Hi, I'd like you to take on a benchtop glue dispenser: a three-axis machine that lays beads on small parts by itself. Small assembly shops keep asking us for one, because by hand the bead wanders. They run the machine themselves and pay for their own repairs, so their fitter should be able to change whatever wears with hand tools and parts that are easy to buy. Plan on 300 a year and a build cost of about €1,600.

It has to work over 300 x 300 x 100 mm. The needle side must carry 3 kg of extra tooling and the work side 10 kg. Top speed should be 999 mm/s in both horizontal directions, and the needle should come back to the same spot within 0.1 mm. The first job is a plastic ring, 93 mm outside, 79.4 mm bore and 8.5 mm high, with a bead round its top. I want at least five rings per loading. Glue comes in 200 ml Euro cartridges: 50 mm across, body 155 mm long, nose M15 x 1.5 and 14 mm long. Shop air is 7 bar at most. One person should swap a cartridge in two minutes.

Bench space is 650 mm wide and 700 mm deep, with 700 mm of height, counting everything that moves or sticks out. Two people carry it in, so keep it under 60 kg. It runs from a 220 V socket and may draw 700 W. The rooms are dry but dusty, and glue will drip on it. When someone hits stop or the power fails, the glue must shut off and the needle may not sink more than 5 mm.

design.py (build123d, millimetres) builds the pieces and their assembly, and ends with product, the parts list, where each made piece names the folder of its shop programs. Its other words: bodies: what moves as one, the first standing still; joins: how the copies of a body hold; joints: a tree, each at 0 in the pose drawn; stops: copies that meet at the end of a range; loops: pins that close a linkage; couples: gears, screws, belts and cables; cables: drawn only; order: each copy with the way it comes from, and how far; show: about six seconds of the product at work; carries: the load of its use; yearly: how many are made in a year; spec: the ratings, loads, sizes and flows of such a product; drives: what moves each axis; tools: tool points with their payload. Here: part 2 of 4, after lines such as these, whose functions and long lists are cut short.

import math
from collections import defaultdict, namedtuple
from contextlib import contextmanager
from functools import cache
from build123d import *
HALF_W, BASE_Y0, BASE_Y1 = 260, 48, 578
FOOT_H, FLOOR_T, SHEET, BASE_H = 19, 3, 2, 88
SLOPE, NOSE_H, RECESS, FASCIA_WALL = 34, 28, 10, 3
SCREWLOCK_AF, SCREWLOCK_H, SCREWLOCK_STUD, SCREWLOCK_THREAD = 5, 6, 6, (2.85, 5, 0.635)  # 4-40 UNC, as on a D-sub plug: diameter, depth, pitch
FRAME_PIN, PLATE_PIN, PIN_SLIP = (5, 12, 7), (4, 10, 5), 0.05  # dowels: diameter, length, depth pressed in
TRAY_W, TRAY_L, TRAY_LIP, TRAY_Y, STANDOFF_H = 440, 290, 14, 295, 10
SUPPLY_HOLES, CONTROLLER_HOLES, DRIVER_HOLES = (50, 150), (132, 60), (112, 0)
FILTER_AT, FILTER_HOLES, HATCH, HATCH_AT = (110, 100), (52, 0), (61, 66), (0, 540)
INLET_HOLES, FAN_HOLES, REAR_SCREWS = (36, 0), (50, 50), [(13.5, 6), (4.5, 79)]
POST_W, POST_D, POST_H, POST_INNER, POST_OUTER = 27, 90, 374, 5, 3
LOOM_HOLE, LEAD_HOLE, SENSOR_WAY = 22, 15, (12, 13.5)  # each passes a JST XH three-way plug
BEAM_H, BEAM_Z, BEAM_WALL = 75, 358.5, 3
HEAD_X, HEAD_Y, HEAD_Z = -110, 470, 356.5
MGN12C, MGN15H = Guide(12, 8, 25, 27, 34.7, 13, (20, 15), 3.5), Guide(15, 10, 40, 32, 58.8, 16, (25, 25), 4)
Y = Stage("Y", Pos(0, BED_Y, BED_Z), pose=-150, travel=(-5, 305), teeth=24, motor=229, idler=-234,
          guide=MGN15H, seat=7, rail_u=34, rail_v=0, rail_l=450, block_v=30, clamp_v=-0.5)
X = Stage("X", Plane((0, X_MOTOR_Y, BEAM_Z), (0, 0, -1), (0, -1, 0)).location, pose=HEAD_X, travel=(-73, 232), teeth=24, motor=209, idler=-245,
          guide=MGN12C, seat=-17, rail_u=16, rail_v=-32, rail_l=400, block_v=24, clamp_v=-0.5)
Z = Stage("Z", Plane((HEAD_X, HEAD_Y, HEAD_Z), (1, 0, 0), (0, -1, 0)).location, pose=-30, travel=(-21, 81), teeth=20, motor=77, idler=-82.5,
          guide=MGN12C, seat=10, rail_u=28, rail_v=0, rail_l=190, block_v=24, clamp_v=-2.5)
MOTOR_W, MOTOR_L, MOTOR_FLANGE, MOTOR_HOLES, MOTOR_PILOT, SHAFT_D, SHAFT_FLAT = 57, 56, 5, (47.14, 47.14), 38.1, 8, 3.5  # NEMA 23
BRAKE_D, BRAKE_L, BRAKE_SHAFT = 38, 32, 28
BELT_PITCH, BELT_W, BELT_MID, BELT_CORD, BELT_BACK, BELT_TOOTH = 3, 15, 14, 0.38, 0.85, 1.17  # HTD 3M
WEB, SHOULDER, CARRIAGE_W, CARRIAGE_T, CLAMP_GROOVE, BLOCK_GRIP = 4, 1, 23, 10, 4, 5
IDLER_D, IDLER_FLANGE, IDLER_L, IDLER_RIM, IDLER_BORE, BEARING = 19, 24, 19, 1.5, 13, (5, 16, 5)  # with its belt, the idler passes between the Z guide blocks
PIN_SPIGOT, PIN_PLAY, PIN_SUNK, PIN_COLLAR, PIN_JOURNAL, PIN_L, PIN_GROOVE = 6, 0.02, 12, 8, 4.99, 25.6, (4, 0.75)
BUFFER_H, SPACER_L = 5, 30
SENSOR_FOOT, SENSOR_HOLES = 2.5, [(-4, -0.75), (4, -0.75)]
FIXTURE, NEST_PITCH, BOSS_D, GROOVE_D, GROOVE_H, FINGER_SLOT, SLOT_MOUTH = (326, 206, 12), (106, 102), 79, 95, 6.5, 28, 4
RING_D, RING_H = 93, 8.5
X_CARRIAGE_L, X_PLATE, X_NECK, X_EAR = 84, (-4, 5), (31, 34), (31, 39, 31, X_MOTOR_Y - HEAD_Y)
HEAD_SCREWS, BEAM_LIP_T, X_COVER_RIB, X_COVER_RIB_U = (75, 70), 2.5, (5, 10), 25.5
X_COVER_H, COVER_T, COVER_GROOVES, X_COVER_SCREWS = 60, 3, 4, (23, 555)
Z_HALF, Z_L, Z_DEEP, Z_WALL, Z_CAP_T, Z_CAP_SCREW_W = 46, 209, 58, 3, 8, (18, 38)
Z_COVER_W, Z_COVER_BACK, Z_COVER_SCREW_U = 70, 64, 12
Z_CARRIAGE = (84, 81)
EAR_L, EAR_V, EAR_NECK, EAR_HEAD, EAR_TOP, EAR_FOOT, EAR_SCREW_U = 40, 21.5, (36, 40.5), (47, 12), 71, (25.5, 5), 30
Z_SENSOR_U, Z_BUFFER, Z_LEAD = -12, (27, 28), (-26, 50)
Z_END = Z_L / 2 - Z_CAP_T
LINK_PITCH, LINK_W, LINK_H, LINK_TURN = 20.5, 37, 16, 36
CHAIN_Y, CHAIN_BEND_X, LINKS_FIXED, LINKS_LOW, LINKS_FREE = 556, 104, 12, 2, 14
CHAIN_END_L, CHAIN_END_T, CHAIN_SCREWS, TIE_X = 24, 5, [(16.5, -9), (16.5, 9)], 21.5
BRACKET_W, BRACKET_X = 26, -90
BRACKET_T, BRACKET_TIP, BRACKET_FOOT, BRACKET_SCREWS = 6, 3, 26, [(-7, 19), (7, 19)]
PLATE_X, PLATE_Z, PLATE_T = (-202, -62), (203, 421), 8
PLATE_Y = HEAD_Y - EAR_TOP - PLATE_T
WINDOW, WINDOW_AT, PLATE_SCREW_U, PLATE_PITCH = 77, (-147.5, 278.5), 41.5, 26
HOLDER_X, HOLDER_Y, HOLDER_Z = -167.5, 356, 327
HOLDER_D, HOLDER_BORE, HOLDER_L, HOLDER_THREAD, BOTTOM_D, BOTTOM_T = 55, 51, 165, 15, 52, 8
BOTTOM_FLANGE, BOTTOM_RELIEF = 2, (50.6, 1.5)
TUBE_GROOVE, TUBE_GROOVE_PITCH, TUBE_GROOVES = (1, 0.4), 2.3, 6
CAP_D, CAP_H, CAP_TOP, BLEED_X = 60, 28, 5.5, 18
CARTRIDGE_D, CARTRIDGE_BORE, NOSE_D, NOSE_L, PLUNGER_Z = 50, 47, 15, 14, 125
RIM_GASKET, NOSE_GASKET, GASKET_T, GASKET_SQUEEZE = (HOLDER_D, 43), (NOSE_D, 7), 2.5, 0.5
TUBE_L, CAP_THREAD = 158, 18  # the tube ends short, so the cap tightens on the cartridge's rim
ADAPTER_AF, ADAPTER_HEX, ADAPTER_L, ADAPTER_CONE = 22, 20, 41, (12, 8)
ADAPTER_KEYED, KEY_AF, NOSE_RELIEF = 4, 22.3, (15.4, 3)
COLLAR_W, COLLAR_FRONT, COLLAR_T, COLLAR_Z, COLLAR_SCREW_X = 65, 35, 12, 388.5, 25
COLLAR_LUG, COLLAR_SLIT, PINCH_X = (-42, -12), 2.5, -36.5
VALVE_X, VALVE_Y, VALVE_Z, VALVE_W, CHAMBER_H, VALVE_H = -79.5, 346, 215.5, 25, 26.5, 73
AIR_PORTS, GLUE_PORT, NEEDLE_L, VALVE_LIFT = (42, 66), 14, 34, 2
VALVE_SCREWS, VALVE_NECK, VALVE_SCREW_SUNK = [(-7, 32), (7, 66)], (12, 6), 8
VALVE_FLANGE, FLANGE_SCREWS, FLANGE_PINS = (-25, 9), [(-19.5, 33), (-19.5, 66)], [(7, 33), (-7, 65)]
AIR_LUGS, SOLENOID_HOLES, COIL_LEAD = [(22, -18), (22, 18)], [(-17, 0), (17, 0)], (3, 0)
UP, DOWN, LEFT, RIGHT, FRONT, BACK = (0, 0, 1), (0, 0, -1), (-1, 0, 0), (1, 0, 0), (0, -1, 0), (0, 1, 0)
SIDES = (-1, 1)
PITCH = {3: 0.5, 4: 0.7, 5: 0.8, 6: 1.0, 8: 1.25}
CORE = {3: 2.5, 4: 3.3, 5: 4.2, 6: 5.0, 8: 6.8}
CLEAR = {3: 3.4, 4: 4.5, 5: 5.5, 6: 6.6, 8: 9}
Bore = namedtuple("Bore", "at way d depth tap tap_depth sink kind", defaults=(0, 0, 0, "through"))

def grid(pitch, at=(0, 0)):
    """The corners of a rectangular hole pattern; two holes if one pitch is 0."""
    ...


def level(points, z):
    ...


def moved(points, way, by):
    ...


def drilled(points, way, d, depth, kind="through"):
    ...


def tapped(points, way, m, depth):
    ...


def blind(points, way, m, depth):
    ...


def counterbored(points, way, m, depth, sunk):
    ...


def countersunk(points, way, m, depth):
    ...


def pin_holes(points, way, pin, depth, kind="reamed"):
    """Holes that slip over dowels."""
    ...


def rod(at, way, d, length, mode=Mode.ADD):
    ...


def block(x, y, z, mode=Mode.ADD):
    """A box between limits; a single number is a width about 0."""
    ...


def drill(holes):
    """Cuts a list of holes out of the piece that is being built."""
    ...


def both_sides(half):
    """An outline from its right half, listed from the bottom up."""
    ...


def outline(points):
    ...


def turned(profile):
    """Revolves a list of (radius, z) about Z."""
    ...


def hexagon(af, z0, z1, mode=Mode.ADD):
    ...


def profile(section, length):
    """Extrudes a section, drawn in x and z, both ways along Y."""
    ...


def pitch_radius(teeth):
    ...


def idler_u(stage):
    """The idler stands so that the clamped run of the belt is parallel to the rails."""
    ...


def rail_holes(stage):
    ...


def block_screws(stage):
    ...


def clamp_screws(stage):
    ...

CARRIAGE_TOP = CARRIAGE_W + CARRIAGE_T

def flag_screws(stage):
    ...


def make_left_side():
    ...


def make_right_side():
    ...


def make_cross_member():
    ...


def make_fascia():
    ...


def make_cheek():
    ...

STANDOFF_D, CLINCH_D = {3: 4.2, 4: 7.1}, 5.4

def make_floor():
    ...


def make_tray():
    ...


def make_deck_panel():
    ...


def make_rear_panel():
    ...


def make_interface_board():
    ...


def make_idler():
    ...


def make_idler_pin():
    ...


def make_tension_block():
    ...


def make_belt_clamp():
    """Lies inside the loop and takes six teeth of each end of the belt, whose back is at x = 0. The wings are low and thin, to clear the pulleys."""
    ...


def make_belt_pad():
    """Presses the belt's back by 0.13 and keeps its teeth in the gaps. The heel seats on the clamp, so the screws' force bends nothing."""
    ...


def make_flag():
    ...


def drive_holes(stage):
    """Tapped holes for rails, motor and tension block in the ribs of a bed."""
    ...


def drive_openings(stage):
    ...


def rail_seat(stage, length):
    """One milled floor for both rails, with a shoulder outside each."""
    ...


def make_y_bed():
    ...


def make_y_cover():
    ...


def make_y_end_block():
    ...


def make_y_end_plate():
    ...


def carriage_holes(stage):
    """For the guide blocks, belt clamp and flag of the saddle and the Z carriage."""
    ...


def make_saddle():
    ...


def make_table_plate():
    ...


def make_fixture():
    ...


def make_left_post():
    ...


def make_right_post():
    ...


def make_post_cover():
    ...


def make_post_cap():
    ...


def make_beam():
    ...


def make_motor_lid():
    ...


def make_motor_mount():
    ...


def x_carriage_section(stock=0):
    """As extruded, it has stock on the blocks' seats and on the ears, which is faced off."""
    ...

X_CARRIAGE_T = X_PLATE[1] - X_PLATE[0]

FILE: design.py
X_CARRIAGE_HOLES = [*counterbored(level(block_screws(X), X_PLATE[1]), DOWN, 3, X_CARRIAGE_T, X_CARRIAGE_T - BLOCK_GRIP),
                    *tapped(level(clamp_screws(X), X_PLATE[1] - CLAMP_GROOVE), DOWN, 3, X_CARRIAGE_T - CLAMP_GROOVE), *tapped(flag_screws(X), DOWN, 3, X_CARRIAGE_T),
                    *blind(level(grid(HEAD_SCREWS[::-1]), X_EAR[3]), DOWN, 4, 9), *drilled(level(grid((HEAD_SCREWS[1], 0)), X_EAR[3]), DOWN, 4, 6, "reamed blind")]


def make_x_carriage():
    with BuildPart() as carriage:
        profile(x_carriage_section(), X_CARRIAGE_L)
        drill(X_CARRIAGE_HOLES)
    return carriage.part


def cover_section(width):
    """A flat strip with bevelled edges and five fine grooves."""
    with BuildSketch() as section:
        add(outline(both_sides([(width / 2, 0), (width / 2, COVER_T - 1.4), (width / 2 - 4, COVER_T)])))
        with Locations((0, COVER_T)), GridLocations(COVER_GROOVES, 0, 5, 1):
            Rectangle(0.8, 0.8, rotation=45, mode=Mode.SUBTRACT)
    return section.sketch


X_COVER_L = 2 * (HALF_W + POST_W)
X_COVER_HOLES = drilled(level(grid(X_COVER_SCREWS), COVER_T), DOWN, CLEAR[3], COVER_T)


def x_cover_section():
    with BuildSketch() as section:
        add(cover_section(X_COVER_H))
        with Locations(*grid((2 * X_COVER_RIB_U, 0))):
            Rectangle(*X_COVER_RIB, align=(Align.CENTER, Align.MAX))
    return section.sketch


def make_x_cover():
    with BuildPart() as cover:
        profile(x_cover_section(), X_COVER_L)
        for s in SIDES:  # the ribs end short of the posts
            block(X_COVER_H, (s * (HALF_W - 2), s * X_COVER_L / 2), (-X_COVER_RIB[1], 0), Mode.SUBTRACT)
        drill(X_COVER_HOLES)
    return cover.part


CHAIN_Z = BEAM_Z + BEAM_H / 2 + LINK_H / 2
CHAIN_TOP = CHAIN_Z + sum(LINK_PITCH * math.sin(math.radians(a)) for a in range(0, 180, LINK_TURN))
CHAIN_END_X = CHAIN_BEND_X - (LINKS_FREE - LINKS_LOW - 4) * LINK_PITCH
CHAIN_TOW = [(CHAIN_END_X - LINK_PITCH - x, CHAIN_Y + y) for x, y in CHAIN_SCREWS]
HEAD_TOP = HEAD_Z + Z_L / 2
BRACKET_RISE = CHAIN_TOP + LINK_H / 2 - HEAD_TOP
BRACKET_HOLES = [*countersunk([(-w, u, BRACKET_T) for u, w in BRACKET_SCREWS], DOWN, 4, BRACKET_T),
                 *drilled([(y - HEAD_Y, BRACKET_X - x, BRACKET_RISE + BRACKET_TIP) for x, y in CHAIN_TOW], DOWN, CLEAR[3], BRACKET_TIP)]


def make_chain_bracket():
    t, top, near = BRACKET_T, BRACKET_RISE + BRACKET_TIP, CHAIN_Y - LINK_W / 2 - HEAD_Y
    hollows = [(0, top - t), (near - 2, BRACKET_RISE), (-t, t)]
    with BuildPart() as bracket:
        with BuildSketch(Plane.XZ) as side:
            add(outline([(-BRACKET_FOOT, 0), (0, 0), hollows[0], (near - 5, top - t), hollows[1], (near + LINK_W, BRACKET_RISE), (near + LINK_W, top),
                         (-t, top), hollows[2], (-BRACKET_FOOT, t)]))
            fillet([side.vertices().sort_by_distance((*corner, 0))[0] for corner in (*hollows, (-t, top))], 3.5)
        extrude(amount=BRACKET_W / 2, both=True)
        drill(BRACKET_HOLES)
    return bracket.part


# ---------------------------------------------------------------- Z axis

Z_RIB, Z_INNER = Z.seat + SHOULDER, Z_HALF - Z_WALL


def z_body_section():
    return outline(both_sides([(Z_HALF - 1, 0), (Z_HALF, 1), (Z_HALF, Z_DEEP - 1), (Z_HALF - 1, Z_DEEP), (Z_INNER, Z_DEEP), (Z_INNER, Z_RIB), (20, Z_RIB), (14, WEB)]))


HEAD_AT = (0, BEAM_Z - HEAD_Z)
Z_CAP_V = Z_END + Z_CAP_T / 2
Z_BODY_HOLES = [*drive_holes(Z), *counterbored(level(grid(HEAD_SCREWS, HEAD_AT), Z_RIB), DOWN, 4, Z_RIB, 6),
                *drilled(level(grid((0, HEAD_SCREWS[1]), HEAD_AT), 0), UP, 4.05, WEB, "reamed"),
                *(h for s in SIDES for h in drilled([(s * Z_HALF, k * Z_CAP_V, w) for k in SIDES for w in Z_CAP_SCREW_W], (-s, 0, 0), CLEAR[3], Z_WALL))]
Z_SEAT_L = Z_L + 14


def make_z_body():
    with BuildPart() as body:
        profile(z_body_section(), Z_L)
        extrude(rail_seat(Z, Z_SEAT_L), SHOULDER, mode=Mode.SUBTRACT)
        extrude(drive_openings(Z), Z_RIB, mode=Mode.SUBTRACT)
        drill(Z_BODY_HOLES)
    return body.part


Z_CAP_HOLES = [*(h for s in SIDES for h in blind([(s * Z_INNER, 0, w) for w in Z_CAP_SCREW_W], (-s, 0, 0), 3, 7)),
               *blind([(s * Z_COVER_SCREW_U, 0, Z_COVER_BACK) for s in SIDES], DOWN, 3, 7), *tapped([(Z_BUFFER[0], -Z_CAP_T / 2, Z_BUFFER[1])], BACK, 4, Z_CAP_T)]
Z_TOP_HOLES = [*Z_CAP_HOLES, *tapped([(BRACKET_X - HEAD_X + u, -Z_CAP_T / 2, w) for u, w in BRACKET_SCREWS], BACK, 4, Z_CAP_T),
               *tapped([(Z_SENSOR_U + u, -Z_CAP_T / 2, CARRIAGE_TOP + w) for u, w in SENSOR_HOLES], BACK, 3, Z_CAP_T),
               *drilled([(Z_LEAD[0], -Z_CAP_T / 2, Z_LEAD[1])], BACK, LEAD_HOLE, Z_CAP_T)]


def z_cap_outline():
    with BuildSketch() as cap:
        add(outline(both_sides([(13.5, WEB + 0.3), (19.3, Z_RIB), (Z_INNER, Z_RIB), (Z_INNER, Z_DEEP - 2), (Z_COVER_W / 2 - 1, Z_COVER_BACK)])))
        fillet([v for v in cap.vertices() if abs(v.Y - Z_RIB) < 0.01 and abs(v.X) < Z_INNER - 1], 4.5)
    return cap.sketch


def make_z_bottom_cap():
    with BuildPart() as cap:
        profile(z_cap_outline(), Z_CAP_T)
        drill(Z_CAP_HOLES)
    return cap.part


def make_z_top_cap():
    with BuildPart() as cap:
        profile(z_cap_outline(), Z_CAP_T)
        drill(Z_TOP_HOLES)
    return cap.part


Z_COVER_SCREWS = grid((2 * Z_COVER_SCREW_U, 2 * Z_CAP_V))
Z_COVER_HOLES = drilled(level(Z_COVER_SCREWS, COVER_T), DOWN, CLEAR[3], COVER_T)


def make_z_cover():
    with BuildPart() as cover:
        profile(cover_section(Z_COVER_W), Z_L)
        drill(Z_COVER_HOLES)
    return cover.part


EAR_SCREWS = grid((2 * EAR_SCREW_U, PLATE_PITCH), (0, EAR_V))
Z_CARRIAGE_HOLES = [*carriage_holes(Z), *tapped(level(EAR_SCREWS, CARRIAGE_TOP), DOWN, 4, CARRIAGE_T)]


def make_z_carriage():
    with BuildPart() as carriage:
        with BuildSketch(Plane.XY.offset(CARRIAGE_W)):
            RectangleRounded(*Z_CARRIAGE, 1)
        extrude(amount=CARRIAGE_T)
        block(2 * Z.rail_u - Z.guide.block_w, Z_CARRIAGE[1], (CARRIAGE_W, CARRIAGE_W + CLAMP_GROOVE), Mode.SUBTRACT)
        drill(Z_CARRIAGE_HOLES)
    return carriage.part


EAR_H = EAR_TOP - CARRIAGE_TOP
EAR_HOLES = [*drilled(level(grid((0, PLATE_PITCH), (EAR_SCREW_U, 0)), EAR_FOOT[1]), DOWN, CLEAR[4], EAR_FOOT[1]),
             *blind(level(grid((0, PLATE_PITCH), (PLATE_SCREW_U, 0)), EAR_H), DOWN, 4, 7.5)]


def make_z_ear():
    (n0, n1), (head_u, head_t), (foot_u, foot_t) = EAR_NECK, EAR_HEAD, EAR_FOOT
    with BuildPart() as ear:
        profile(outline([(foot_u, 0), (n1, 0), (n1, EAR_H - head_t), (head_u, EAR_H - head_t), (head_u, EAR_H), (n0, EAR_H), (n0, foot_t), (foot_u, foot_t)]), EAR_L)
        drill(EAR_HOLES)
    return ear.part


# ---------------------------------------------------------------- tool plate and cartridge holder

EAR_Z = HEAD_Z + Z.pose + EAR_V
on_plate = lambda points: [(x - HEAD_X, z - EAR_Z) for x, z in points]
COLLAR_SCREWS = on_plate(grid((2 * COLLAR_SCREW_X, 0), (HOLDER_X, COLLAR_Z + COLLAR_T / 2)))
VALVE_FIXINGS, VALVE_PINS = (on_plate((VALVE_X + x, VALVE_Z + z) for x, z in points) for points in (FLANGE_SCREWS, FLANGE_PINS))
PLATE_HOLES = [*counterbored([(s * PLATE_SCREW_U, (k - 0.5) * PLATE_PITCH, PLATE_T) for s in SIDES for k in range(4)], DOWN, 4, PLATE_T, 4),
               *countersunk(level(COLLAR_SCREWS, 0), UP, 5, PLATE_T), *tapped(level(VALVE_FIXINGS, PLATE_T), DOWN, 4, PLATE_T),
               *drilled(level(VALVE_PINS, PLATE_T), DOWN, PLATE_PIN[0], PLATE_T, "reamed")]


def make_tool_plate():
    with BuildPart() as plate:
        with BuildSketch():
            with Locations(*on_plate([(sum(PLATE_X) / 2, sum(PLATE_Z) / 2)])):
                RectangleRounded(PLATE_X[1] - PLATE_X[0], PLATE_Z[1] - PLATE_Z[0], 1)
            with Locations(*on_plate([WINDOW_AT])):
                RectangleRounded(WINDOW, WINDOW, 3.5, mode=Mode.SUBTRACT)
        extrude(amount=PLATE_T)
        drill(PLATE_HOLES)
    return plate.part


COLLAR_BACK = PLATE_Y - HOLDER_Y
COLLAR_HOLES = [*blind([(s * COLLAR_SCREW_X, COLLAR_BACK, COLLAR_T / 2) for s in SIDES], FRONT, 5, 10),
                *tapped([(0, -COLLAR_FRONT, COLLAR_T / 2)], BACK, 5, COLLAR_FRONT - HOLDER_D / 2 + 1),
                *drilled([(PINCH_X, COLLAR_LUG[1], COLLAR_T / 2)], BACK, CLEAR[4], -COLLAR_LUG[1] - COLLAR_SLIT / 2),
                *blind([(PINCH_X, COLLAR_SLIT / 2, COLLAR_T / 2)], BACK, 4, 9)]


def make_holder_clamp():
    """A slit collar, which grips the holder all round."""
    with BuildPart() as clamp:
        block(COLLAR_W, (-COLLAR_FRONT, COLLAR_BACK), (0, COLLAR_T))
        chamfer(clamp.edges().filter_by(Axis.Z).group_by(Axis.Y)[0], 4)
        block((COLLAR_LUG[0], 0), (COLLAR_LUG[1], COLLAR_BACK), (0, COLLAR_T))
        Hole((HOLDER_D + 0.2) / 2)
        block((COLLAR_LUG[0], 0), COLLAR_SLIT, (0, COLLAR_T), Mode.SUBTRACT)
        drill(COLLAR_HOLES)
    return clamp.part


VALVE_GAP = PLATE_Y - VALVE_Y - VALVE_W / 2
VALVE_BRACKET_HOLES = [*counterbored(level(VALVE_SCREWS, 0), UP, 4, VALVE_GAP, VALVE_SCREW_SUNK), *pin_holes(level(FLANGE_PINS, 0), UP, PLATE_PIN, 6, "reamed blind"),
                       *drilled(level(FLANGE_SCREWS, 0), UP, CLEAR[4], VALVE_FLANGE[1])]


def make_valve_bracket():
    """Comes off with the valve after two screws from the front; two dowels bring the needle back to its place."""
    with BuildPart() as bracket:
        block((VALVE_FLANGE[0], VALVE_W / 2), (CHAMBER_H, VALVE_H), (0, VALVE_GAP))
        chamfer(bracket.edges().filter_by(Axis.Z), 1)
        block((VALVE_FLANGE[0], -VALVE_W / 2), (CHAMBER_H, VALVE_H), (VALVE_FLANGE[1], VALVE_GAP), Mode.SUBTRACT)
        drill(VALVE_BRACKET_HOLES)
    return bracket.part


BOTTOM_THREAD = BOTTOM_T - BOTTOM_FLANGE + 2
TUBE_GROOVE_Z = [HOLDER_L - BOTTOM_FLANGE + CAP_TOP - CAP_H - (k + 1) * TUBE_GROOVE_PITCH for k in range(TUBE_GROOVES)]


def make_holder_tube():
    (wide, deep), r = TUBE_GROOVE, HOLDER_D / 2
    with BuildPart() as tube:
        rod((0, 0, 0), UP, HOLDER_D, TUBE_L)  # M55 x 1 at the top
        Hole(HOLDER_BORE / 2)
        rod((0, 0, 0), UP, BOTTOM_D, BOTTOM_THREAD, Mode.SUBTRACT)  # M52 x 1
        with BuildSketch(Plane.XZ), Locations(*((r, z + wide / 2) for z in TUBE_GROOVE_Z)):
            Rectangle(2 * deep, wide)
        revolve(axis=Axis.Z, mode=Mode.SUBTRACT)
    return tube.part


BOTTOM_HOLES = drilled(level(grid((36, 0)), 0), UP, 4.2, BOTTOM_T)  # for a pin spanner


def make_holder_bottom():
    r, root, runout = BOTTOM_D / 2, BOTTOM_RELIEF[0] / 2, BOTTOM_FLANGE + BOTTOM_RELIEF[1]
    with BuildPart() as bottom:
        turned([(0, 0), (HOLDER_D / 2, 0), (HOLDER_D / 2, BOTTOM_FLANGE), (root, BOTTOM_FLANGE), (root, runout), (r, runout), (r, BOTTOM_T - 0.7), (r - 0.7, BOTTOM_T), (0, BOTTOM_T)])
        hexagon(KEY_AF, 0, BOTTOM_T, Mode.SUBTRACT)  # keys the adapter, so the hose stays still while cap or cartridge is turned
        drill(BOTTOM_HOLES)
    return bottom.part


CAP_PORTS = [(0, 0), (BLEED_X, 0)]
CAP_HOLES = tapped(level(CAP_PORTS, CAP_TOP), DOWN, 5, CAP_TOP)
CAP_RELIEF = (HOLDER_D + 0.4, 3)  # it also keeps the gasket


def make_holder_cap():
    r, bore, relief, rim = CAP_D / 2, HOLDER_D / 2, CAP_RELIEF[0] / 2, CAP_TOP - CAP_H
    with BuildPart() as cap:
        turned([(0, 0), (relief, 0), (relief, -CAP_RELIEF[1]), (bore, -CAP_RELIEF[1]), (bore, -CAP_THREAD), (relief, -CAP_THREAD), (relief, rim),
                (r - 0.5, rim), (r, rim + 0.5), (r, CAP_TOP - 0.5), (r - 0.5, CAP_TOP), (0, CAP_TOP)])
        drill(CAP_HOLES)
    return cap.part


NOSE_DEPTH = NOSE_L + ADAPTER_KEYED - BOTTOM_T + GASKET_T - GASKET_SQUEEZE


def make_outlet_adapter():
    wide, narrow = ADAPTER_CONE
    with BuildPart() as adapter:
        hexagon(ADAPTER_AF, -ADAPTER_HEX, 0)
        turned([(0, -ADAPTER_L), (narrow / 2, -ADAPTER_L), (wide / 2, -ADAPTER_HEX), (0, -ADAPTER_HEX)])
        rod((0, 0, 0), DOWN, NOSE_D, NOSE_DEPTH, Mode.SUBTRACT)  # the nose seals on a washer at the floor of this thread
        rod((0, 0, -NOSE_DEPTH), UP, *NOSE_RELIEF, Mode.SUBTRACT)
        drill([Bore((0, 0, -ADAPTER_L), UP, CORE[5], ADAPTER_L, 5, 7)])
    return adapter.part


# ---------------------------------------------------------------- bought: motion parts

def rail_section(guide, play=0.0):
    half, top = guide.rail_w / 2 + play, guide.rail_h + play
    race = guide.rail_h - 2.5
    return outline(both_sides([(half, 0), (half, race - 1.2), (half - 1.2, race), (half, race + 1.2), (half, top)]))


def make_rail(stage):
    with BuildPart() as rail:
        profile(rail_section(stage.guide), stage.rail_l)
        tops = [(0, v, stage.guide.rail_h) for v in rail_holes(stage)]
        drill(drilled(tops, DOWN, 3.5, stage.guide.rail_h) + drilled(tops, DOWN, 6, 4.5))
    return rail.part


def make_guide_block(guide):
    low = guide.height - guide.rail_h - 2
    with BuildPart() as runner:
        block(guide.block_w, guide.block_l - 13, (low, guide.height))
        block(guide.block_w - 0.6, guide.block_l, (low, guide.height - 0.5))  # ball returns and wipers
        extrude(Plane.XZ * rail_section(guide, 0.02), guide.block_l, both=True, mode=Mode.SUBTRACT)
        drill(drilled(level(grid(guide.holes), guide.height), DOWN, 3, guide.thread))
    return runner.part


MOTOR_PLUG = (0, -MOTOR_W / 2 - 6, 8 - MOTOR_L)


def make_motor(tail=0):
    with BuildPart() as motor:
        with BuildSketch():
            RectangleRounded(MOTOR_W, MOTOR_W, 4)
        extrude(amount=-MOTOR_L)
        with BuildSketch(Plane.XY.offset(-MOTOR_FLANGE)), Locations(*grid((MOTOR_W, MOTOR_W))):
            RectangleRounded(19, 19, 4.5)
        extrude(amount=-MOTOR_L, mode=Mode.SUBTRACT)
        rod((0, 0, 0), UP, MOTOR_PILOT, 1.6)
        block(16, (MOTOR_PLUG[1], 0), (MOTOR_PLUG[2] - 4, MOTOR_PLUG[2] + 4))
        drill(drilled(level(grid(MOTOR_HOLES), 0), DOWN, 4.5, MOTOR_FLANGE) + drilled([(0, 0, 1.6)], DOWN, SHAFT_D + 0.06, 52 + tail) + drilled([(0, 0, -10)], DOWN, 30.4, 34))
    return motor.part


BRAKE_LEAD = (0, -BRAKE_D / 2, -MOTOR_L - 20)


def make_brake():
    """Springs close it on the motor's rear shaft; 24 V opens it."""
    with BuildPart() as brake:
        rod((0, 0, -MOTOR_L), DOWN, BRAKE_D, BRAKE_L)
        chamfer(brake.edges().sort_by(Axis.Z)[0], 1)
        rod((0, 0, -MOTOR_L), DOWN, SHAFT_D + 0.06, BRAKE_SHAFT, Mode.SUBTRACT)
    return brake.part


SET_SCREW_ANGLES = (45, 135)


def make_rotor(tail=0):
    with BuildPart() as rotor:
        rod((0, 0, 21), DOWN, SHAFT_D, 71 + tail)
        rod((0, 0, -10.05), DOWN, 30, 33.9)
        with Locations(*(Rot(0, 0, a) * Pos(SHAFT_FLAT + 1, 0, 14) for a in SET_SCREW_ANGLES)):
            Box(2, SHAFT_D, 16, mode=Mode.SUBTRACT)
    return rotor.part


def radial(angle, r, z):
    return (r * math.cos(math.radians(angle)), r * math.sin(math.radians(angle)), z)


def make_pulley(teeth):
    tip = pitch_radius(teeth) - BELT_CORD
    with BuildPart() as pulley:
        with BuildSketch():
            Circle(tip)
            with PolarLocations(tip, teeth):
                SlotOverall(2.6, 2, mode=Mode.SUBTRACT)
        extrude(amount=8.25, both=True)
        for s in SIDES:
            rod((0, 0, s * 8.25), (0, 0, s), 2 * tip + 4.5, 1.5)
        Hole(SHAFT_D / 2)
        for a in SET_SCREW_ANGLES:
            rod((0, 0, 0), radial(a, 1, 0), 3, tip + 1, Mode.SUBTRACT)
    return pulley.part


def belt_loop(stage, offset):
    """The belt's pitch line round pulley and idler, grown by offset; it starts where the clamped run meets the pulley."""
    a, b = Vector(0, stage.motor), Vector(idler_u(stage), stage.idler)
    ra, rb = pitch_radius(stage.teeth) + offset, pitch_radius(stage.teeth) - idler_u(stage) + offset
    wrap = 180 - 2 * math.degrees(math.atan2(rb - ra, stage.motor - stage.idler))
    on = lambda centre, r, angle: centre + Vector(radial(angle, r, 0))
    return Wire([Edge.make_three_point_arc(on(a, ra, 0), on(a, ra, 90), on(a, ra, wrap)), Edge.make_line(on(a, ra, wrap), on(b, rb, wrap)),
                 Edge.make_three_point_arc(on(b, rb, wrap), on(b, rb, 270), on(b, rb, 0)), Edge.make_line(on(b, rb, 0), on(a, ra, 0))])


def make_belt(stage):
    line = belt_loop(stage, 0)
    clamped_run = int((stage.motor - stage.idler) / BELT_PITCH)
    along = [(k - clamped_run) * BELT_PITCH / line.length % 1 for k in range(int(line.length / BELT_PITCH))]
    teeth = [line @ t + Vector(UP).cross(line % t) * (BELT_CORD + BELT_TOOTH - 0.87) for t in along]
    with BuildPart() as belt:
        with BuildSketch():
            add(Face(belt_loop(stage, BELT_BACK), [belt_loop(stage, -BELT_CORD)]))
            with Locations(*teeth):
                Circle(0.87)
        extrude(amount=BELT_W / 2, both=True)
    return belt.part


def make_bearing_ring(bore, outside):
    with BuildPart() as ring:
        rod((0, 0, 0), UP, outside, BEARING[2])
        Hole(bore / 2)
    return ring.part


def make_e_clip():
    with BuildPart() as clip:
        rod((0, 0, 0), UP, 9, 0.7)
        Hole(PIN_GROOVE[0] / 2)
        block((0, 5), 3.3, 2, Mode.SUBTRACT)
    return clip.part


def make_buffer():
    with BuildPart() as buffer:
        turned([(0, -6), (2, -6), (2, 0), (5, 0), (5, BUFFER_H - 1), (4, BUFFER_H), (0, BUFFER_H)])
    return buffer.part


def make_spacer():
    with BuildPart() as spacer:
        hexagon(7, 0, SPACER_L)
        rod((0, 0, 0), DOWN, 4, 6)
        rod((0, 0, SPACER_L), DOWN, 4, 8, Mode.SUBTRACT)
    return spacer.part


def make_sensor():
    with BuildPart() as sensor:
        block(13.4, (0, 12), (2.5, 8.5))
        block(6, (3.5, 12), (2.5, 8.5), Mode.SUBTRACT)
        block(13.4, (0, SENSOR_FOOT), (-4, 2.5))
        drill(drilled([(u, 0, w) for u, w in SENSOR_HOLES], BACK, 3.2, SENSOR_FOOT))
    return sensor.part


def link_half(x, outer):
    """Both cheeks of one end of a chain link, about the pivot at x: outer ones with holes, or inner ones with pins."""
    y0, reach = (LINK_W / 2 - 1.6, 12) if outer else (LINK_W / 2 - 3.4, -12)
    for s in SIDES:
        rod((x, s * y0, 0), (0, s, 0), LINK_H, 1.6)
        block((x, x + reach), (s * y0, s * (y0 + 1.6)), LINK_H)
        rod((x, s * y0, 0), (0, s, 0), *((5.2, 1.6, Mode.SUBTRACT) if outer else (5, 3.4)))


def link_middle(x0, x1):
    block((x0, x1), LINK_W, LINK_H)
    block((x0, x1), LINK_W - 6.8, LINK_H - 4, Mode.SUBTRACT)


def make_chain_link():
    with BuildPart() as link:
        link_half(0, True)
        link_half(LINK_PITCH, False)
        link_middle(8.3, LINK_PITCH - 8.3)
        block((2.3, LINK_PITCH - 2.3), LINK_W - 7.4, (-LINK_H / 2, 1.5 - LINK_H / 2))
        block((4.5, LINK_PITCH - 4.5), LINK_W - 7.4, (LINK_H / 2 - 1.5, LINK_H / 2))
    return link.part


def make_cable_tie():
    with BuildPart() as tie:
        with BuildSketch(Plane.YZ), Locations((0, -1.9)):
            RectangleRounded(33, 11.8, 2)
            RectangleRounded(31, 9.8, 1, mode=Mode.SUBTRACT)
        extrude(amount=1.25, both=True)
    return tie.part


def make_chain_end(fixed):
    """The end bracket that lies on the beam, or the one that the head tows."""
    way, tie = -1 if fixed else 1, make_cable_tie()
    with BuildPart() as end:
        link_half(0, not fixed)
        link_middle(way * 8.3, way * 12)
        block((way * 8.3, way * CHAIN_END_L), LINK_W, (-LINK_H / 2, CHAIN_END_T - LINK_H / 2))
        tops = [(way * x, y, CHAIN_END_T - LINK_H / 2) for x, y in CHAIN_SCREWS]
        drill(counterbored(tops, DOWN, 3, CHAIN_END_T, 2) if fixed else drilled(tops, DOWN, CLEAR[3], CHAIN_END_T))
        if not fixed:
            with BuildSketch(Plane.XY.offset(tops[0][2])), Locations(*CHAIN_SCREWS):
                RegularPolygon(3.25, 6)  # nut pockets
            extrude(amount=-2.4, mode=Mode.SUBTRACT)
        with Locations((way * TIE_X, 0, 0)):
            add(tie, mode=Mode.SUBTRACT)
    return end.part


def make_foot():
    with BuildPart() as foot:
        turned([(0, -FOOT_H), (11, -FOOT_H), (13, 0), (4, 0), (4, 14), (0, 14)])
    return foot.part


def make_ring():
    with BuildPart() as ring:
        rod((0, 0, 0), UP, RING_D, RING_H)
        Hole(BOSS_D / 2 + 0.2)
        fillet(ring.edges().group_by(Axis.Z)[-1], 1.5)
    return ring.part


# ---------------------------------------------------------------- bought: electrics

SUPPLY_TERMINALS = {name: (38 - 9.5 * k, -101, 19) for k, name in enumerate(("L", "N", "PE", "-", "- spare", "+ spare", "+"))}


def make_power_supply():
    with BuildPart() as supply:
        block(115, 215, (0, 30))
        block(111, (-107.5, -93), (6, 30), Mode.SUBTRACT)
        block((-26, 45), (-107, -95), (6, 17))
        for at in SUPPLY_TERMINALS.values():
            rod(at, DOWN, 6.5, 2)
        with Locations((15, 55, 30)), PolarLocations(18, 12):
            Box(18, 4, 3, mode=Mode.SUBTRACT)
        drill(drilled(level(grid(SUPPLY_HOLES), 0), UP, 4, 5))
    return supply.part


DRIVER_PLUGS = {"power": (12, -32, 24), "step": (38, -32, 24), "motor": (-25, -32, 24)}


def make_driver():
    with BuildPart() as driver:
        block(118, 75.5, (0, 4))
        block(102, (-26, 37.75), (4, 34))
        with Locations((0, 8, 34)), GridLocations(0, 6, 1, 8):
            Box(102, 3, 12, mode=Mode.SUBTRACT)
        for (x, y, z), wide in zip(DRIVER_PLUGS.values(), (12, 24, 22)):
            block((x - wide / 2, x + wide / 2), (y - 5, -26), (10, z))
        drill(drilled(level(grid(DRIVER_HOLES), 0), UP, 4.5, 4))
    return driver.part


CONTROLLER_PLUGS = {"board": (0, -80, 15), "pendant": (-46, -76, 15)}  # the backs of the plugs' hoods


def make_controller():
    with BuildPart() as controller:
        block(142, 80, (0, 4))
        block(120, 80, (4, 30))
        for (x, y, z), wide in zip(CONTROLLER_PLUGS.values(), (53, 26)):
            block((x - wide / 2, x + wide / 2), (y, -40), (z - 7, z + 7))
        drill(drilled(level(grid(CONTROLLER_HOLES), 0), UP, 4.5, 4))
    return controller.part


def make_mains_filter():
    with BuildPart() as case:
        block(62, 14, (0, 2))
        block(40, 44, (0, 28))
        for x, y in grid((20, 50)):
            block((x - 3, x + 3), (y - 5, y + 5), (17.6, 18.4))
        drill(drilled(level(grid(FILTER_HOLES), 0), UP, 4.5, 2))
    return case.part


INLET_TABS = {"L": (-7, 6), "N": (7, 6), "PE": (0, -6)}


def make_inlet():
    with BuildPart() as inlet:
        block(44, 34, (0, 3))
        fillet(inlet.edges().filter_by(Axis.Z), 4)
        block(26.5, 30.5, (-20, 0))
        block(24, (-13, 3), (-14, 3), Mode.SUBTRACT)
        block(22, (6, 14), (3, 4))
        for x, y in INLET_TABS.values():
            block((x - 2.4, x + 2.4), (y - 0.4, y + 0.4), (-28, -20))
            block((x - 1, x + 1), (-7, -3), (-14, -1))
        drill(drilled(level(grid(INLET_HOLES), 0), UP, 3.4, 3))
    return inlet.part


def make_fan():
    with BuildPart() as fan:
        block(60, 60, (0, 15))
        fillet(fan.edges().filter_by(Axis.Z), 4)
        Hole(28.5)
        rod((0, 0, 0), UP, 26, 14)
        block(58, 3, (0, 2))
        block(3, 58, (0, 2))
        with Locations((0, 0, 8.5)), PolarLocations(19, 7):
            Box(16, 13, 1, rotation=(40, 0, 0))
        drill(drilled(level(grid(FAN_HOLES), 0), UP, 4.5, 15))
    return fan.part


def make_cable_clip():
    with BuildPart() as clip:
        block((-1.5, 0), 19, 19)
        block((-11.6, 0), 8, 5.2)
        block((-10.4, -3.6), 8, 2.8, Mode.SUBTRACT)
    return clip.part


def make_cable_bush(d, length):
    with BuildPart() as bush:
        turned([(d / 2 - 1.3, -length), (d / 2 - 0.2, -length), (d / 2, -2.2), (d / 2 + 0.3, -1.2), (d / 2, -1.2), (d / 2, 0),  # a barb holds it in
                (d / 2 + 0.9, 0), (d / 2 + 0.9, 1.2), (d / 2 - 0.6, 1.2), (d / 2 - 1.3, 0.5)])
    return bush.part


def make_button():
    with BuildPart() as button:
        turned([(0, -28), (8, -28), (8, -16), (9.5, -16), (9.5, 0), (11, 0), (11, 0.6), (9, 2), (7.6, 2), (7.6, 1), (7, 1), (7, 2), (0, 2)])
        for s in SIDES:
            block((s * 2.6, s * 3.4), 2.8, (-34, -28))
    return button.part


def make_stop_body():
    with BuildPart() as body:
        turned([(0, -30), (7.5, -30), (7.5, -14), (8, -14), (8, 0), (10, 0), (10, 5), (4, 5), (4, 9), (0, 9)])
        for x, y in grid((6, 8)):
            block((x - 0.4, x + 0.4), (y - 1.4, y + 1.4), (-36, -30))
    return body.part


def make_stop_mushroom():
    with BuildPart() as knob:
        turned([(0, 9), (9, 9), (13.5, 12), (13.5, 18), (7, 20), (0, 20)])
        fillet(knob.edges().filter_by(GeomType.CIRCLE).filter_by_position(Axis.Z, 17.9, 18.1), 2)
    return knob.part


def make_rocker_case():
    with BuildPart() as case:
        block(27, 13, (-20, 0))
        fillet(case.edges().filter_by(Axis.Z), 2.2)
        block(30, 17, (0, 2))
        for s in SIDES:
            profile(outline([(s * 13.5, -FASCIA_WALL), (s * 14.2, -FASCIA_WALL), (s * 13.5, -9)]), 6)  # catches
        for x, y in grid((14, 7)):
            block((x - 0.4, x + 0.4), (y - 2.4, y + 2.4), (-28, -20))
    return case.part


def make_rocker_key():
    with BuildPart() as key:
        profile(outline([(-10, 2), (10, 2), (10, 3), (0, 3.6), (-10, 7)]), 12)
    return key.part


def d_shape(wide, high):
    lean = high * math.tan(math.radians(10))
    with BuildSketch() as shape:
        add(outline(both_sides([(wide / 2 - lean, -high / 2), (wide / 2, high / 2)])))
        fillet(shape.vertices(), 2)
    return shape.sketch


def make_socket_flange():
    with BuildPart() as flange:
        block(31, 12.5, (0, 1))
        fillet(flange.edges().filter_by(Axis.Z), 1)
        extrude(d_shape(19, 10), -9)
        extrude(Pos(0, 0, -5) * d_shape(17, 8), 6, mode=Mode.SUBTRACT)
        drill(drilled(level(grid((25, 0)), 0), UP, 3.1, 1))
    return flange.part


def make_screwlock():
    """Holds the socket, and takes one of the pendant plug's locking screws."""
    with BuildPart() as lock:
        hexagon(SCREWLOCK_AF, 0, SCREWLOCK_H)
        rod((0, 0, 0), DOWN, 3, SCREWLOCK_STUD)
        rod((0, 0, SCREWLOCK_H), DOWN, *SCREWLOCK_THREAD[:2], Mode.SUBTRACT)
    return lock.part


def make_socket_insert():
    with BuildPart() as insert:
        extrude(Pos(0, 0, -5) * d_shape(17, 8), 12)
        drill(drilled([(1.385 * k, 1.42 if k % 2 == 0 else -1.42, 7) for k in range(-4, 5)], DOWN, 1.1, 5))
    return insert.part


# ---------------------------------------------------------------- bought: air and glue

RIM_Z = HOLDER_L - GASKET_T + GASKET_SQUEEZE


def make_cartridge():
    tip, outer, inner = BOTTOM_T - NOSE_L, CARTRIDGE_D / 2, CARTRIDGE_BORE / 2
    with BuildPart() as cartridge:
        turned([(3.5, tip), (NOSE_D / 2, tip), (NOSE_D / 2, BOTTOM_T), (outer, BOTTOM_T), (outer, RIM_Z), (inner, RIM_Z), (inner, BOTTOM_T + 1.5), (3.5, BOTTOM_T + 1.5)])
    return cartridge.part


def make_plunger():
    r = CARTRIDGE_BORE / 2
    with BuildPart() as plunger:
        turned([(0, 0), (r, 0), (r, 20), (r - 1, 20), (r - 1, 1.5), (0, 1.5)])
    return plunger.part

def make_valve_cylinder():
    with BuildPart() as cylinder:
        block(VALVE_W, VALVE_W, (CHAMBER_H, VALVE_H))
        chamfer(cylinder.edges().filter_by(Axis.Z), 1)
        drill([*drilled([(0, 0, 38)], UP, 14, 31), *drilled([(0, 0, CHAMBER_H)], UP, 3.06, 12), *drilled([(0, 0, VALVE_H)], DOWN, 5, 5), *drilled([(0, 0, CHAMBER_H)], UP, *VALVE_NECK),
               *drilled([(0, -VALVE_W / 2, z) for z in AIR_PORTS], BACK, 5, 7), *drilled([(x, VALVE_W / 2, z) for x, z in VALVE_SCREWS], FRONT, 4, 6.5)])
    return cylinder.part


def make_valve_chamber():
    with BuildPart() as chamber:
        block(VALVE_W - 2, VALVE_W - 2, (0, CHAMBER_H))
        chamfer(chamber.edges().filter_by(Axis.Z), 1)
        rod((0, 0, CHAMBER_H), UP, *VALVE_NECK)
        hexagon(12, -11, 0)
        rod((0, 0, -11), DOWN, 4, 7)
        drill([*drilled([(0, 0, 4)], UP, 7, VALVE_H), *drilled([(0, 0, CHAMBER_H)], UP, 9, VALVE_H),
               *drilled([(0, 0, 4)], DOWN, 2, 22), *drilled([(0, 1 - VALVE_W / 2, GLUE_PORT)], BACK, 5, 10)])
    return chamber.part


def make_valve_seal():
    with BuildPart() as seal:
        rod((0, 0, CHAMBER_H), UP, 9, VALVE_NECK[1])
        Hole(1.5)
    return seal.part


def make_valve_screw():
    with BuildPart() as screw:
        turned([(0, 58 + VALVE_LIFT), (2.5, 58 + VALVE_LIFT), (2.5, VALVE_H + 5), (5, VALVE_H + 5), (5, VALVE_H + 11), (4, VALVE_H + 12), (0, VALVE_H + 12)])
        hexagon(9, VALVE_H, VALVE_H + 3)
    return screw.part


def make_valve_stem():
    with BuildPart() as stem:
        turned([(0, 3), (0.95, 4), (1.5, 4), (1.5, 50), (6.98, 50), (6.98, 58), (0, 58)])
    return stem.part


def make_needle():
    with BuildPart() as needle:
        turned([(2, -11), (4, -11), (4, -20), (3, -21), (3, -27), (0.8, -29), (0.8, -NEEDLE_L), (0.6, -NEEDLE_L), (0.6, -22), (2, -19)])
    return needle.part


def make_elbow(d, reach):
    """An M5 elbow whose mouth points along X, 9 above the face that it is screwed to."""
    with BuildPart() as elbow:
        rod((0, 0, -4), UP, 5, 4)
        hexagon(8, 0, 3)
        rod((0, 0, 3), UP, d, 6 + d / 2)
        fillet(elbow.edges().group_by(Axis.Z)[-1], 1.5)
        rod((0, 0, 9), RIGHT, d - 3.2, reach)
        rod((d / 2 + 0.5, 0, 9), RIGHT, d - 0.5, reach - d / 2 - 3)
        rod((reach, 0, 9), LEFT, d - 1, 1.2)
        drill(drilled([(0, 0, -4)], UP, 3, 14.6) + drilled([(0, 0, 9)], RIGHT, 2.6, reach))
    return elbow.part


def make_air_fitting():
    with BuildPart() as fitting:
        turned([(0, -5), (2.5, -5), (2.5, 0), (3.5, 0), (3.5, 14), (0, 14)])
        hexagon(8, 0, 2)
        hexagon(9, 7, 11.5)
        Hole(1.25)
    return fitting.part


def make_bleed_valve():
    with BuildPart() as valve:
        rod((0, 0, 0), DOWN, 5, 5)
        hexagon(7, 0, 6.5)
        rod((0, 0, 4.8), (1, 0, -0.15), 2.5, 18)
    return valve.part


def make_regulator(bowl):
    """Ports along X, with push-in fittings; the gauge looks to the rear. The one without a bowl has a tee at its inlet."""
    with BuildPart() as regulator:
        block(25, 25, 22)
        rod((0, 0, 11), UP, 18, 22)
        rod((0, 12.5, 0), BACK, 26, 12)
        rod((-26, 0, 0), RIGHT, 10, 52)
        block((-12.5, 27), (-16, -12.5), 46)
        if bowl:
            turned([(0, -72), (4, -72), (4, -62), (11.5, -54), (11.5, -11), (0, -11)])
        else:
            rod((-19, 0, 0), BACK, 9, 14)
        drill(drilled([(x, -16, z) for x, z in AIR_LUGS], BACK, 4.5, 3.5) + drilled([(-26, 0, 0)], RIGHT, 4, 52))
    return regulator.part


def make_solenoid():
    with BuildPart() as solenoid:
        block(56, (0, 20), 26)
        block((28, 72), (1, 19), 22)
        for at, way in (((-8, 10, 13), UP), ((8, 10, 13), UP), ((0, 20, 0), BACK)):
            rod(at, way, 9, 8)
        drill(drilled([(x, 0, z) for x, z in SOLENOID_HOLES], BACK, 3.3, 20))
    return solenoid.part


# ---------------------------------------------------------------- bought: fasteners

STANDARDS = {"Cap screw": "ISO4762", "Button screw": "ISO7380", "Countersunk screw": "ISO10642", "Set screw": "ISO4026", "Hexagon screw": "ISO4017"}


def make_screw(kind, m, length):
    r, tip = m / 2, 0.12 * m
    cap = {3: 2.75, 4: 3.5, 5: 4.25, 6: 5}[m]
    head, key = {"Cap screw": ([(r, 0), (cap, 0), (cap, 0.9 * m), (0.9 * cap, m), (0, m)], 0.8 * m),
                 "Button screw": ([(r, 0), (0.95 * m, 0), (0.95 * m, 0.55 * m), (0, 0.55 * m)], 0.62 * m),
                 "Countersunk screw": ([(r, -0.62 * m), (1.12 * m, 0), (0, 0)], 0.62 * m),
                 "Set screw": ([(r, 0), (0, 0)], r), "Hexagon screw": ([(r, 0), (0, 0)], 1.75 * m)}[kind]
    with BuildPart() as screw:
        turned([(0, -length), (r - tip, -length), (r, tip - length), *head])
        if kind == "Button screw":
            fillet(screw.edges().filter_by(GeomType.CIRCLE).group_by(Axis.Z)[-1], 0.5 * m)
        if kind == "Hexagon screw":
            hexagon(key, 0, 0.7 * m)
        else:
            hexagon(key, head[-1][1] - 0.45 * m, head[-1][1], Mode.SUBTRACT)
    return screw.part


def make_nut(m, af, high):
    with BuildPart() as nut:
        hexagon(af, 0, high)
        Hole(m / 2)
    return nut.part


def make_clinch_nut():
    with BuildPart() as nut:
        turned([(2, -0.9), (CLINCH_D / 2, -0.9), (CLINCH_D / 2, 0), (3.95, 0), (3.95, 2), (2, 2)])
    return nut.part


def make_pin(d, length, bore=0):
    with BuildPart() as pin:
        rod((0, 0, 0), UP, d, length)
        if bore:
            Hole(bore / 2)
        else:
            chamfer(pin.edges().filter_by(GeomType.CIRCLE), d / 10)
    return pin.part


# ---------------------------------------------------------------- list of pieces

PIECES, SHAPES = {}, {}
PROFILE, PLATE, ALU_SHEET, STEEL = "aluminium 6063-T6", "aluminium 6061-T6", "aluminium 5052-H32", "steel DC01"
SILVER, GREY, BLACK = "#c6cacb anodised aluminium", "#a3aaa9 paint", "#161616 anodised aluminium"


def made(name, make, material, finish, **words):
    PIECES[name] = {"folder": name.lower().replace(" ", "_"), "material": material, "finish": finish, **words}
    SHAPES[name] = cache(make)


def bought(name, make, what, material=None, finish=None, grams=None, threads=None, **words):
    facts = {"material": material, "finish": finish, "grams": grams, "threads": threads}
    PIECES[name] = {"bought": what, **{k: v for k, v in facts.items() if v}, **words}
    SHAPES[name] = cache(make)


def threads(points, way, d, length, male=False, pitch=None):
    return [{"male": male, "d": d, "pitch": pitch or PITCH[d], "from": a, "to": b} for a, b in zip(points, moved(points, way, length))]


for name, make in {"Left side": make_left_side, "Right side": make_right_side, "Fascia": make_fascia, "Y bed": make_y_bed, "Y cover": make_y_cover,
                   "Saddle": make_saddle, "Left post": make_left_post, "Right post": make_right_post, "Beam": make_beam, "X carriage": make_x_carriage,
                   "X cover": make_x_cover, "Z body": make_z_body, "Z cover": make_z_cover}.items():
    made(name, make, PROFILE, SILVER)
for name, make in {"Idler": make_idler, "Tension block": make_tension_block, "Belt clamp": make_belt_clamp, "Belt pad": make_belt_pad,
                   "Y end block": make_y_end_block, "Table plate": make_table_plate, "Motor mount": make_motor_mount,
                   "Z bottom cap": make_z_bottom_cap, "Z top cap": make_z_top_cap, "Z carriage": make_z_carriage, "Z ear": make_z_ear,
                   "Tool plate": make_tool_plate, "Holder clamp": make_holder_clamp, "Valve bracket": make_valve_bracket,
                   "Chain bracket": make_chain_bracket}.items():
    made(name, make, PLATE, SILVER)
for name, make in {"Floor": make_floor, "Deck panel": make_deck_panel, "Rear panel": make_rear_panel}.items():
    made(name, make, STEEL, GREY)
for name, make in {"Post cap": make_post_cap, "Post cover": make_post_cover, "Motor lid": make_motor_lid}.items():
    made(name, make, ALU_SHEET, SILVER)
ORIGIN = [(0, 0, 0)]
made("Cross member", make_cross_member, "mild steel S235", "zinc steel")
made("Cheek", make_cheek, STEEL, "#c6cacb paint")
made("Tray", make_tray, "galvanised steel DX51D", "zinc steel")
made("Flag", make_flag, STEEL, "zinc steel")
made("Y end plate", make_y_end_plate, "stainless steel 304", "stainless steel")
made("Idler pin", make_idler_pin, "alloy steel 42CrMo4", "blackened steel")
made("Fixture", make_fixture, "phenolic laminate", "#b86e14 plastic")
made("Interface board", make_interface_board, "FR4", "green plastic")
made("Holder tube", make_holder_tube, PLATE, BLACK)
made("Holder bottom", make_holder_bottom, PLATE, BLACK)
made("Holder cap", make_holder_cap, PLATE, BLACK)
made("Outlet adapter", make_outlet_adapter, "stainless steel 303", "stainless steel")

for teeth in (24, 20):
    bought(f"Pulley {teeth}T", lambda n=teeth: make_pulley(n), f"timing pulley HTD 3M, {teeth} teeth, for a 15 mm belt, bore 8", PLATE, "aluminium", teeth - 5,
           [t for a in SET_SCREW_ANGLES for t in threads([radial(a, 4, 0)], radial(a, 1, 0), 3, pitch_radius(teeth) - 4.4)])
for stage in (Y, X, Z):
    bought(f"{stage.name} rail", lambda s=stage: make_rail(s), f"linear guide rail MGN{stage.guide.rail_w}, {stage.rail_l} long", "bearing steel 100Cr6", "steel",
           round(stage.rail_l * (1.06 if stage is Y else 0.65)))
    bought(f"{stage.name} belt", lambda s=stage: make_belt(s), "timing belt HTD 3M, 15 wide, glass cords, cut to length", "rubber", "black rubber", round((stage.motor - stage.idler) * 0.08))
for name, guide, grams in (("Guide block 15", MGN15H, 92), ("Guide block 12", MGN12C, 34)):
    bought(name, lambda g=guide: make_guide_block(g), f"linear ball guide block MGN{guide.rail_w}{'H' if guide is MGN15H else 'C'} with wipers", "bearing steel 100Cr6", "steel", grams,
           threads(level(grid(guide.holes), guide.height), DOWN, 3, guide.thread))
STEPPER, CHAIN = "stepper motor NEMA 23, 56 long, two-phase 1.8 deg, 4 A, 1.2 N m", "cable chain, 12 by 30 inside, pitch 20.5, with end brackets"
bought("Motor", make_motor, STEPPER, "mild steel S235", "black paint", 540)
bought("Motor rotor", make_rotor, STEPPER, "steel C45", "steel", 190)
BRAKED = f"{STEPPER}, with power-off brake 1 N m, 24 V 8 W"
bought("Z motor", lambda: make_motor(BRAKE_SHAFT), BRAKED, "mild steel S235", "black paint", 540)
bought("Z motor rotor", lambda: make_rotor(BRAKE_SHAFT), BRAKED, "steel C45", "steel", 205)
bought("Z brake", make_brake, BRAKED, "mild steel S235", "black paint", 220)
bought("Bearing inner ring", lambda: make_bearing_ring(BEARING[0], 8.5), "BEARING 625")
bought("Bearing outer ring", lambda: make_bearing_ring(8.54, BEARING[1]), "BEARING 625")
bought("Bearing spacer", lambda: make_pin(8, IDLER_L - 2 * BEARING[2], 5.2), "spacer sleeve, bore 5.2, 9 long", "mild steel S235", "steel", 2)
bought("E clip", make_e_clip, "DIN6799 4")
bought("Buffer", make_buffer, "rubber buffer, 10 across, with M4 stud", "rubber", "black rubber", 2, threads(ORIGIN, DOWN, 4, 6, True))
bought("Buffer spacer", make_spacer, f"hexagon spacer M4, {SPACER_L} long, male-female", "brass C360", "brass", 12, threads(ORIGIN, DOWN, 4, 6, True) + threads([(0, 0, SPACER_L)], DOWN, 4, 8))
bought("Home sensor", make_sensor, "slotted photo sensor PM-L25, NPN, 24 V 15 mA", "PBT-GF30", "black plastic", 3)
bought("Chain link", make_chain_link, CHAIN, "PA6", "black plastic", 4)
bought("Chain fixed end", lambda: make_chain_end(True), CHAIN, "PA6", "black plastic", 6)
bought("Chain moving end", lambda: make_chain_end(False), CHAIN, "PA6", "black plastic", 6)
bought("Foot", make_foot, "rubber machine foot, 26 across, with M8 stud", "rubber", "black rubber", 30, threads(ORIGIN, UP, 8, 14, True))
bought("Ring", make_ring, "workpiece: a plastic ring that is to be glued", "ABS", "black plastic", 20, prop=True)

bought("Power supply", make_power_supply, "enclosed power supply LRS-350-24, 230 V to 24 V 14.6 A", ALU_SHEET, "aluminium", 760, threads(level(grid(SUPPLY_HOLES), 0), UP, 4, 5))
bought("Stepper driver", make_driver, "stepper driver DM542, 24 V, 4.2 A peak", PROFILE, "black paint", 280)
bought("Controller", make_controller, "dispensing motion controller, 24 V 5 W, 100 kHz, with D-sub 44 and serial plugs", STEEL, "dark grey paint", 450)
bought("Mains filter", make_mains_filter, "mains filter 250 V 6 A", STEEL, "zinc steel", 110)
bought("Mains inlet", make_inlet, "mains inlet IEC 60320 C14 with fuse, 250 V 4 A", "PA6-GF30 V0", "black plastic", 20)
bought("Fan", make_fan, "fan 60 mm, 24 V 2 W", "PBT-GF30", "black plastic", 45)
bought("Cable clip", make_cable_clip, "self-adhesive cable clip, 19 square", "PA6", "white plastic", 1)
bought("Cable tie", make_cable_tie, "cable tie, 2.5 wide", "PA6", "black plastic", 0.3)
bought("Push button", make_button, "stainless push button switch 19 mm, 24 V 2 A", "stainless steel 304", "stainless steel", 22, threads(ORIGIN, DOWN, 19, 16, True, 1))
bought("Button nut", lambda: make_nut(19, 22, 3), "panel nut M19 x 1", "brass C360", "steel", 3, threads(ORIGIN, UP, 19, 3, pitch=1))
STOP, ROCKER, SOCKET = "emergency stop switch 16 mm, 2 NC, 24 V 3 A, twist to release", "rocker switch, two-pole, 250 V 10 A, snap-in", "D-sub 9 panel socket"
bought("Stop switch", make_stop_body, STOP, "PA6", "black plastic", 12, threads(ORIGIN, DOWN, 16, 14, True, 1))
bought("Stop mushroom", make_stop_mushroom, STOP, "ABS", "#d0242c plastic", 5)
bought("Stop nut", lambda: make_nut(16, 19, 3), "panel nut M16 x 1", "brass C360", "steel", 2, threads(ORIGIN, UP, 16, 3, pitch=1))
bought("Rocker switch", make_rocker_case, ROCKER, "PA6", "black plastic", 9)
bought("Rocker key", make_rocker_key, ROCKER, "PC", "#b01c24 plastic", 1)
bought("Pendant socket", make_socket_flange, SOCKET, STEEL, "zinc steel", 6)
bought("Socket insert", make_socket_insert, SOCKET, "PBT-GF30", "#3a78b4 plastic", 1)
bought("Screwlock", make_screwlock, "D-sub screwlock, nickel plated, M3 male, 4-40 UNC female", "brass C360", "steel", 1,
       threads(ORIGIN, DOWN, 3, SCREWLOCK_STUD, True) + threads([(0, 0, SCREWLOCK_H)], DOWN, *SCREWLOCK_THREAD[:2], pitch=SCREWLOCK_THREAD[2]))

VALVE, CARTRIDGE = "pneumatic dispensing valve, double-acting cylinder 14 mm, 7 bar, PTFE seals", "short Euro glue cartridge, 200 ml, with plunger"
bought("Valve cylinder", make_valve_cylinder, VALVE, PLATE, "#b06a0c anodised aluminium", 62,
       threads([(0, -VALVE_W / 2, z) for z in AIR_PORTS], BACK, 5, 5) + threads([(x, VALVE_W / 2, z) for x, z in VALVE_SCREWS], FRONT, 4, 6.5)
       + threads([(0, 0, VALVE_H)], DOWN, 5, 4, pitch=0.5) + threads([(0, 0, CHAMBER_H)], UP, *VALVE_NECK, pitch=1))
bought("Valve chamber", make_valve_chamber, VALVE, "stainless steel 304", "stainless steel", 110,
       threads([(0, 1 - VALVE_W / 2, GLUE_PORT)], BACK, 5, 6) + threads([(0, 0, CHAMBER_H)], UP, *VALVE_NECK, True, 1))
bought("Valve seal", make_valve_seal, VALVE, "PTFE", "white plastic", 0.4)
bought("Stroke screw", make_valve_screw, VALVE, "stainless steel 304", "stainless steel", 8, threads([(0, 0, VALVE_H)], DOWN, 5, 12, True, 0.5))
bought("Valve piston", make_valve_stem, VALVE, "stainless steel 304", "stainless steel", 12)
bought("Needle", make_needle, "dispensing needle 16 G, metal Luer hub", "stainless steel 304", "stainless steel", 4)
for name, what, finish, size in (("Air elbow", "push-in elbow M5, tube 4", "black plastic", (9.5, 13)), ("Glue elbow", "hose elbow M5, tube 5", "#3c50dc plastic", (12, 25)),
                                 ("Outlet elbow", "stainless hose elbow M5, tube 5", "stainless steel", (9.5, 13))):
    bought(name, lambda s=size: make_elbow(*s), what, "stainless steel 304" if "steel" in finish else "acetal (POM)", finish, 5, threads(ORIGIN, DOWN, 5, 4, True))
bought("Air fitting", make_air_fitting, "straight tube fitting M5 with gasket, tube 6", "stainless steel 304", "stainless steel", 6, threads(ORIGIN, DOWN, 5, 5, True))
bought("Bleed valve", make_bleed_valve, "toggle bleed valve M5 with gasket", "stainless steel 304", "stainless steel", 5, threads(ORIGIN, DOWN, 5, 5, True))
bought("Cartridge", make_cartridge, CARTRIDGE, "HDPE", "white plastic", 38, threads([(0, 0, BOTTOM_T)], DOWN, NOSE_D, NOSE_L, True, 1.5))
bought("Plunger", make_plunger, CARTRIDGE, "HDPE", "white plastic", 5)
for name, (d, bore), rubber, grams in (("Rim gasket", RIM_GASKET, "NBR", 3), ("Nose gasket", NOSE_GASKET, "EPDM", 0.4)):  # squeezed 20%
    bought(name, lambda size=(d, GASKET_T, bore): make_pin(*size), f"flat {rubber} sealing washer {d} x {bore} x {GASKET_T}", f"rubber {rubber}", "black rubber", grams)
bought("Set screw M5x8", lambda: make_screw("Set screw", 5, 8), "nylon-tipped socket set screw, M5, 8 long", "stainless steel 304", "stainless steel", 1, threads(ORIGIN, DOWN, 5, 8, True))

for m, af, high in ((3, 5.5, 2.4), (4, 7, 3.2)):
    bought(f"Nut M{m}", lambda size=(m, af, high): make_nut(*size), f"ISO4032 M{m}")
bought("Clinch nut", make_clinch_nut, "CLINCH M4")
for d, length in (PLATE_PIN[:2], FRAME_PIN[:2], (5, 16)):
    bought(f"Dowel {d}x{length}", lambda size=(d, length): make_pin(*size), f"ISO2338 {d}x{length}")
for m in (3, 4):
    bought(f"Standoff M{m}", lambda m=m: make_pin(STANDOFF_D[m], STANDOFF_H, m), f"STANDOFF M{m}x{STANDOFF_H}")
bought("Earth stud", lambda: make_pin(4, 16), "STUD M4x16")
bought("Earth washer", lambda: make_pin(8, 0.8, 4.3), "toothed lock washer DIN 6798 A 4.3", "spring steel", "zinc steel", 0.2)

# ---------------------------------------------------------------- places, in the order of assembly

PLACES, BODIES, JOINS, JOINTS, COUPLES, STOPS, DRIVES, BENCH = defaultdict(list), defaultdict(list, frame=[]), [], [], [], [], [], [[]]
CAP, BUTTON, SUNK, SET, HEX = STANDARDS  # all screws without a toothed washer, and the holder's bottom, are set with thread locker
WORLD = Pos(0, 0, 0)


def point(frame, at=(0, 0, 0)):
    return [round(c, 3) for c in (frame * Pos(*at)).position]


def heading(frame, way=UP):
    return [round(c, 4) for c in (frame * Pos(*way)).position - frame.position]


def facing(frame, points, way=UP):
    return [frame * Plane(p, z_dir=way).location for p in points]


def place(name, places, body="frame"):
    places = places if isinstance(places, list) else [places]
    copies = [f"{name}-{len(PLACES[name]) + k + 1}" for k in range(len(places))]
    PLACES[name] += places
    BODIES[body] += copies
    return copies


def step(copies, way, travel=60):
    BENCH[-1].append({"put": copies, "in_place": way} if isinstance(way, str) else {"put": copies, "from": way, "travel": travel})
    return copies


def put(name, places, way=UP, body="frame", travel=60, join=None):
    copies = step(place(name, places, body), way, travel)
    JOINS.extend([copy, *join] for copy in copies if join)
    return copies


def screws(kind, m, length, frame, points, way=UP, body="frame"):
    name = f"{kind} M{m}x{length}"
    if name not in PIECES:
        bought(name, lambda: make_screw(kind, m, length), f"{STANDARDS[kind]} M{m}x{length}", finish="blackened steel" if kind == CAP else "stainless steel")
    return put(name, facing(frame, points, way), heading(frame, way), body, length + 2)
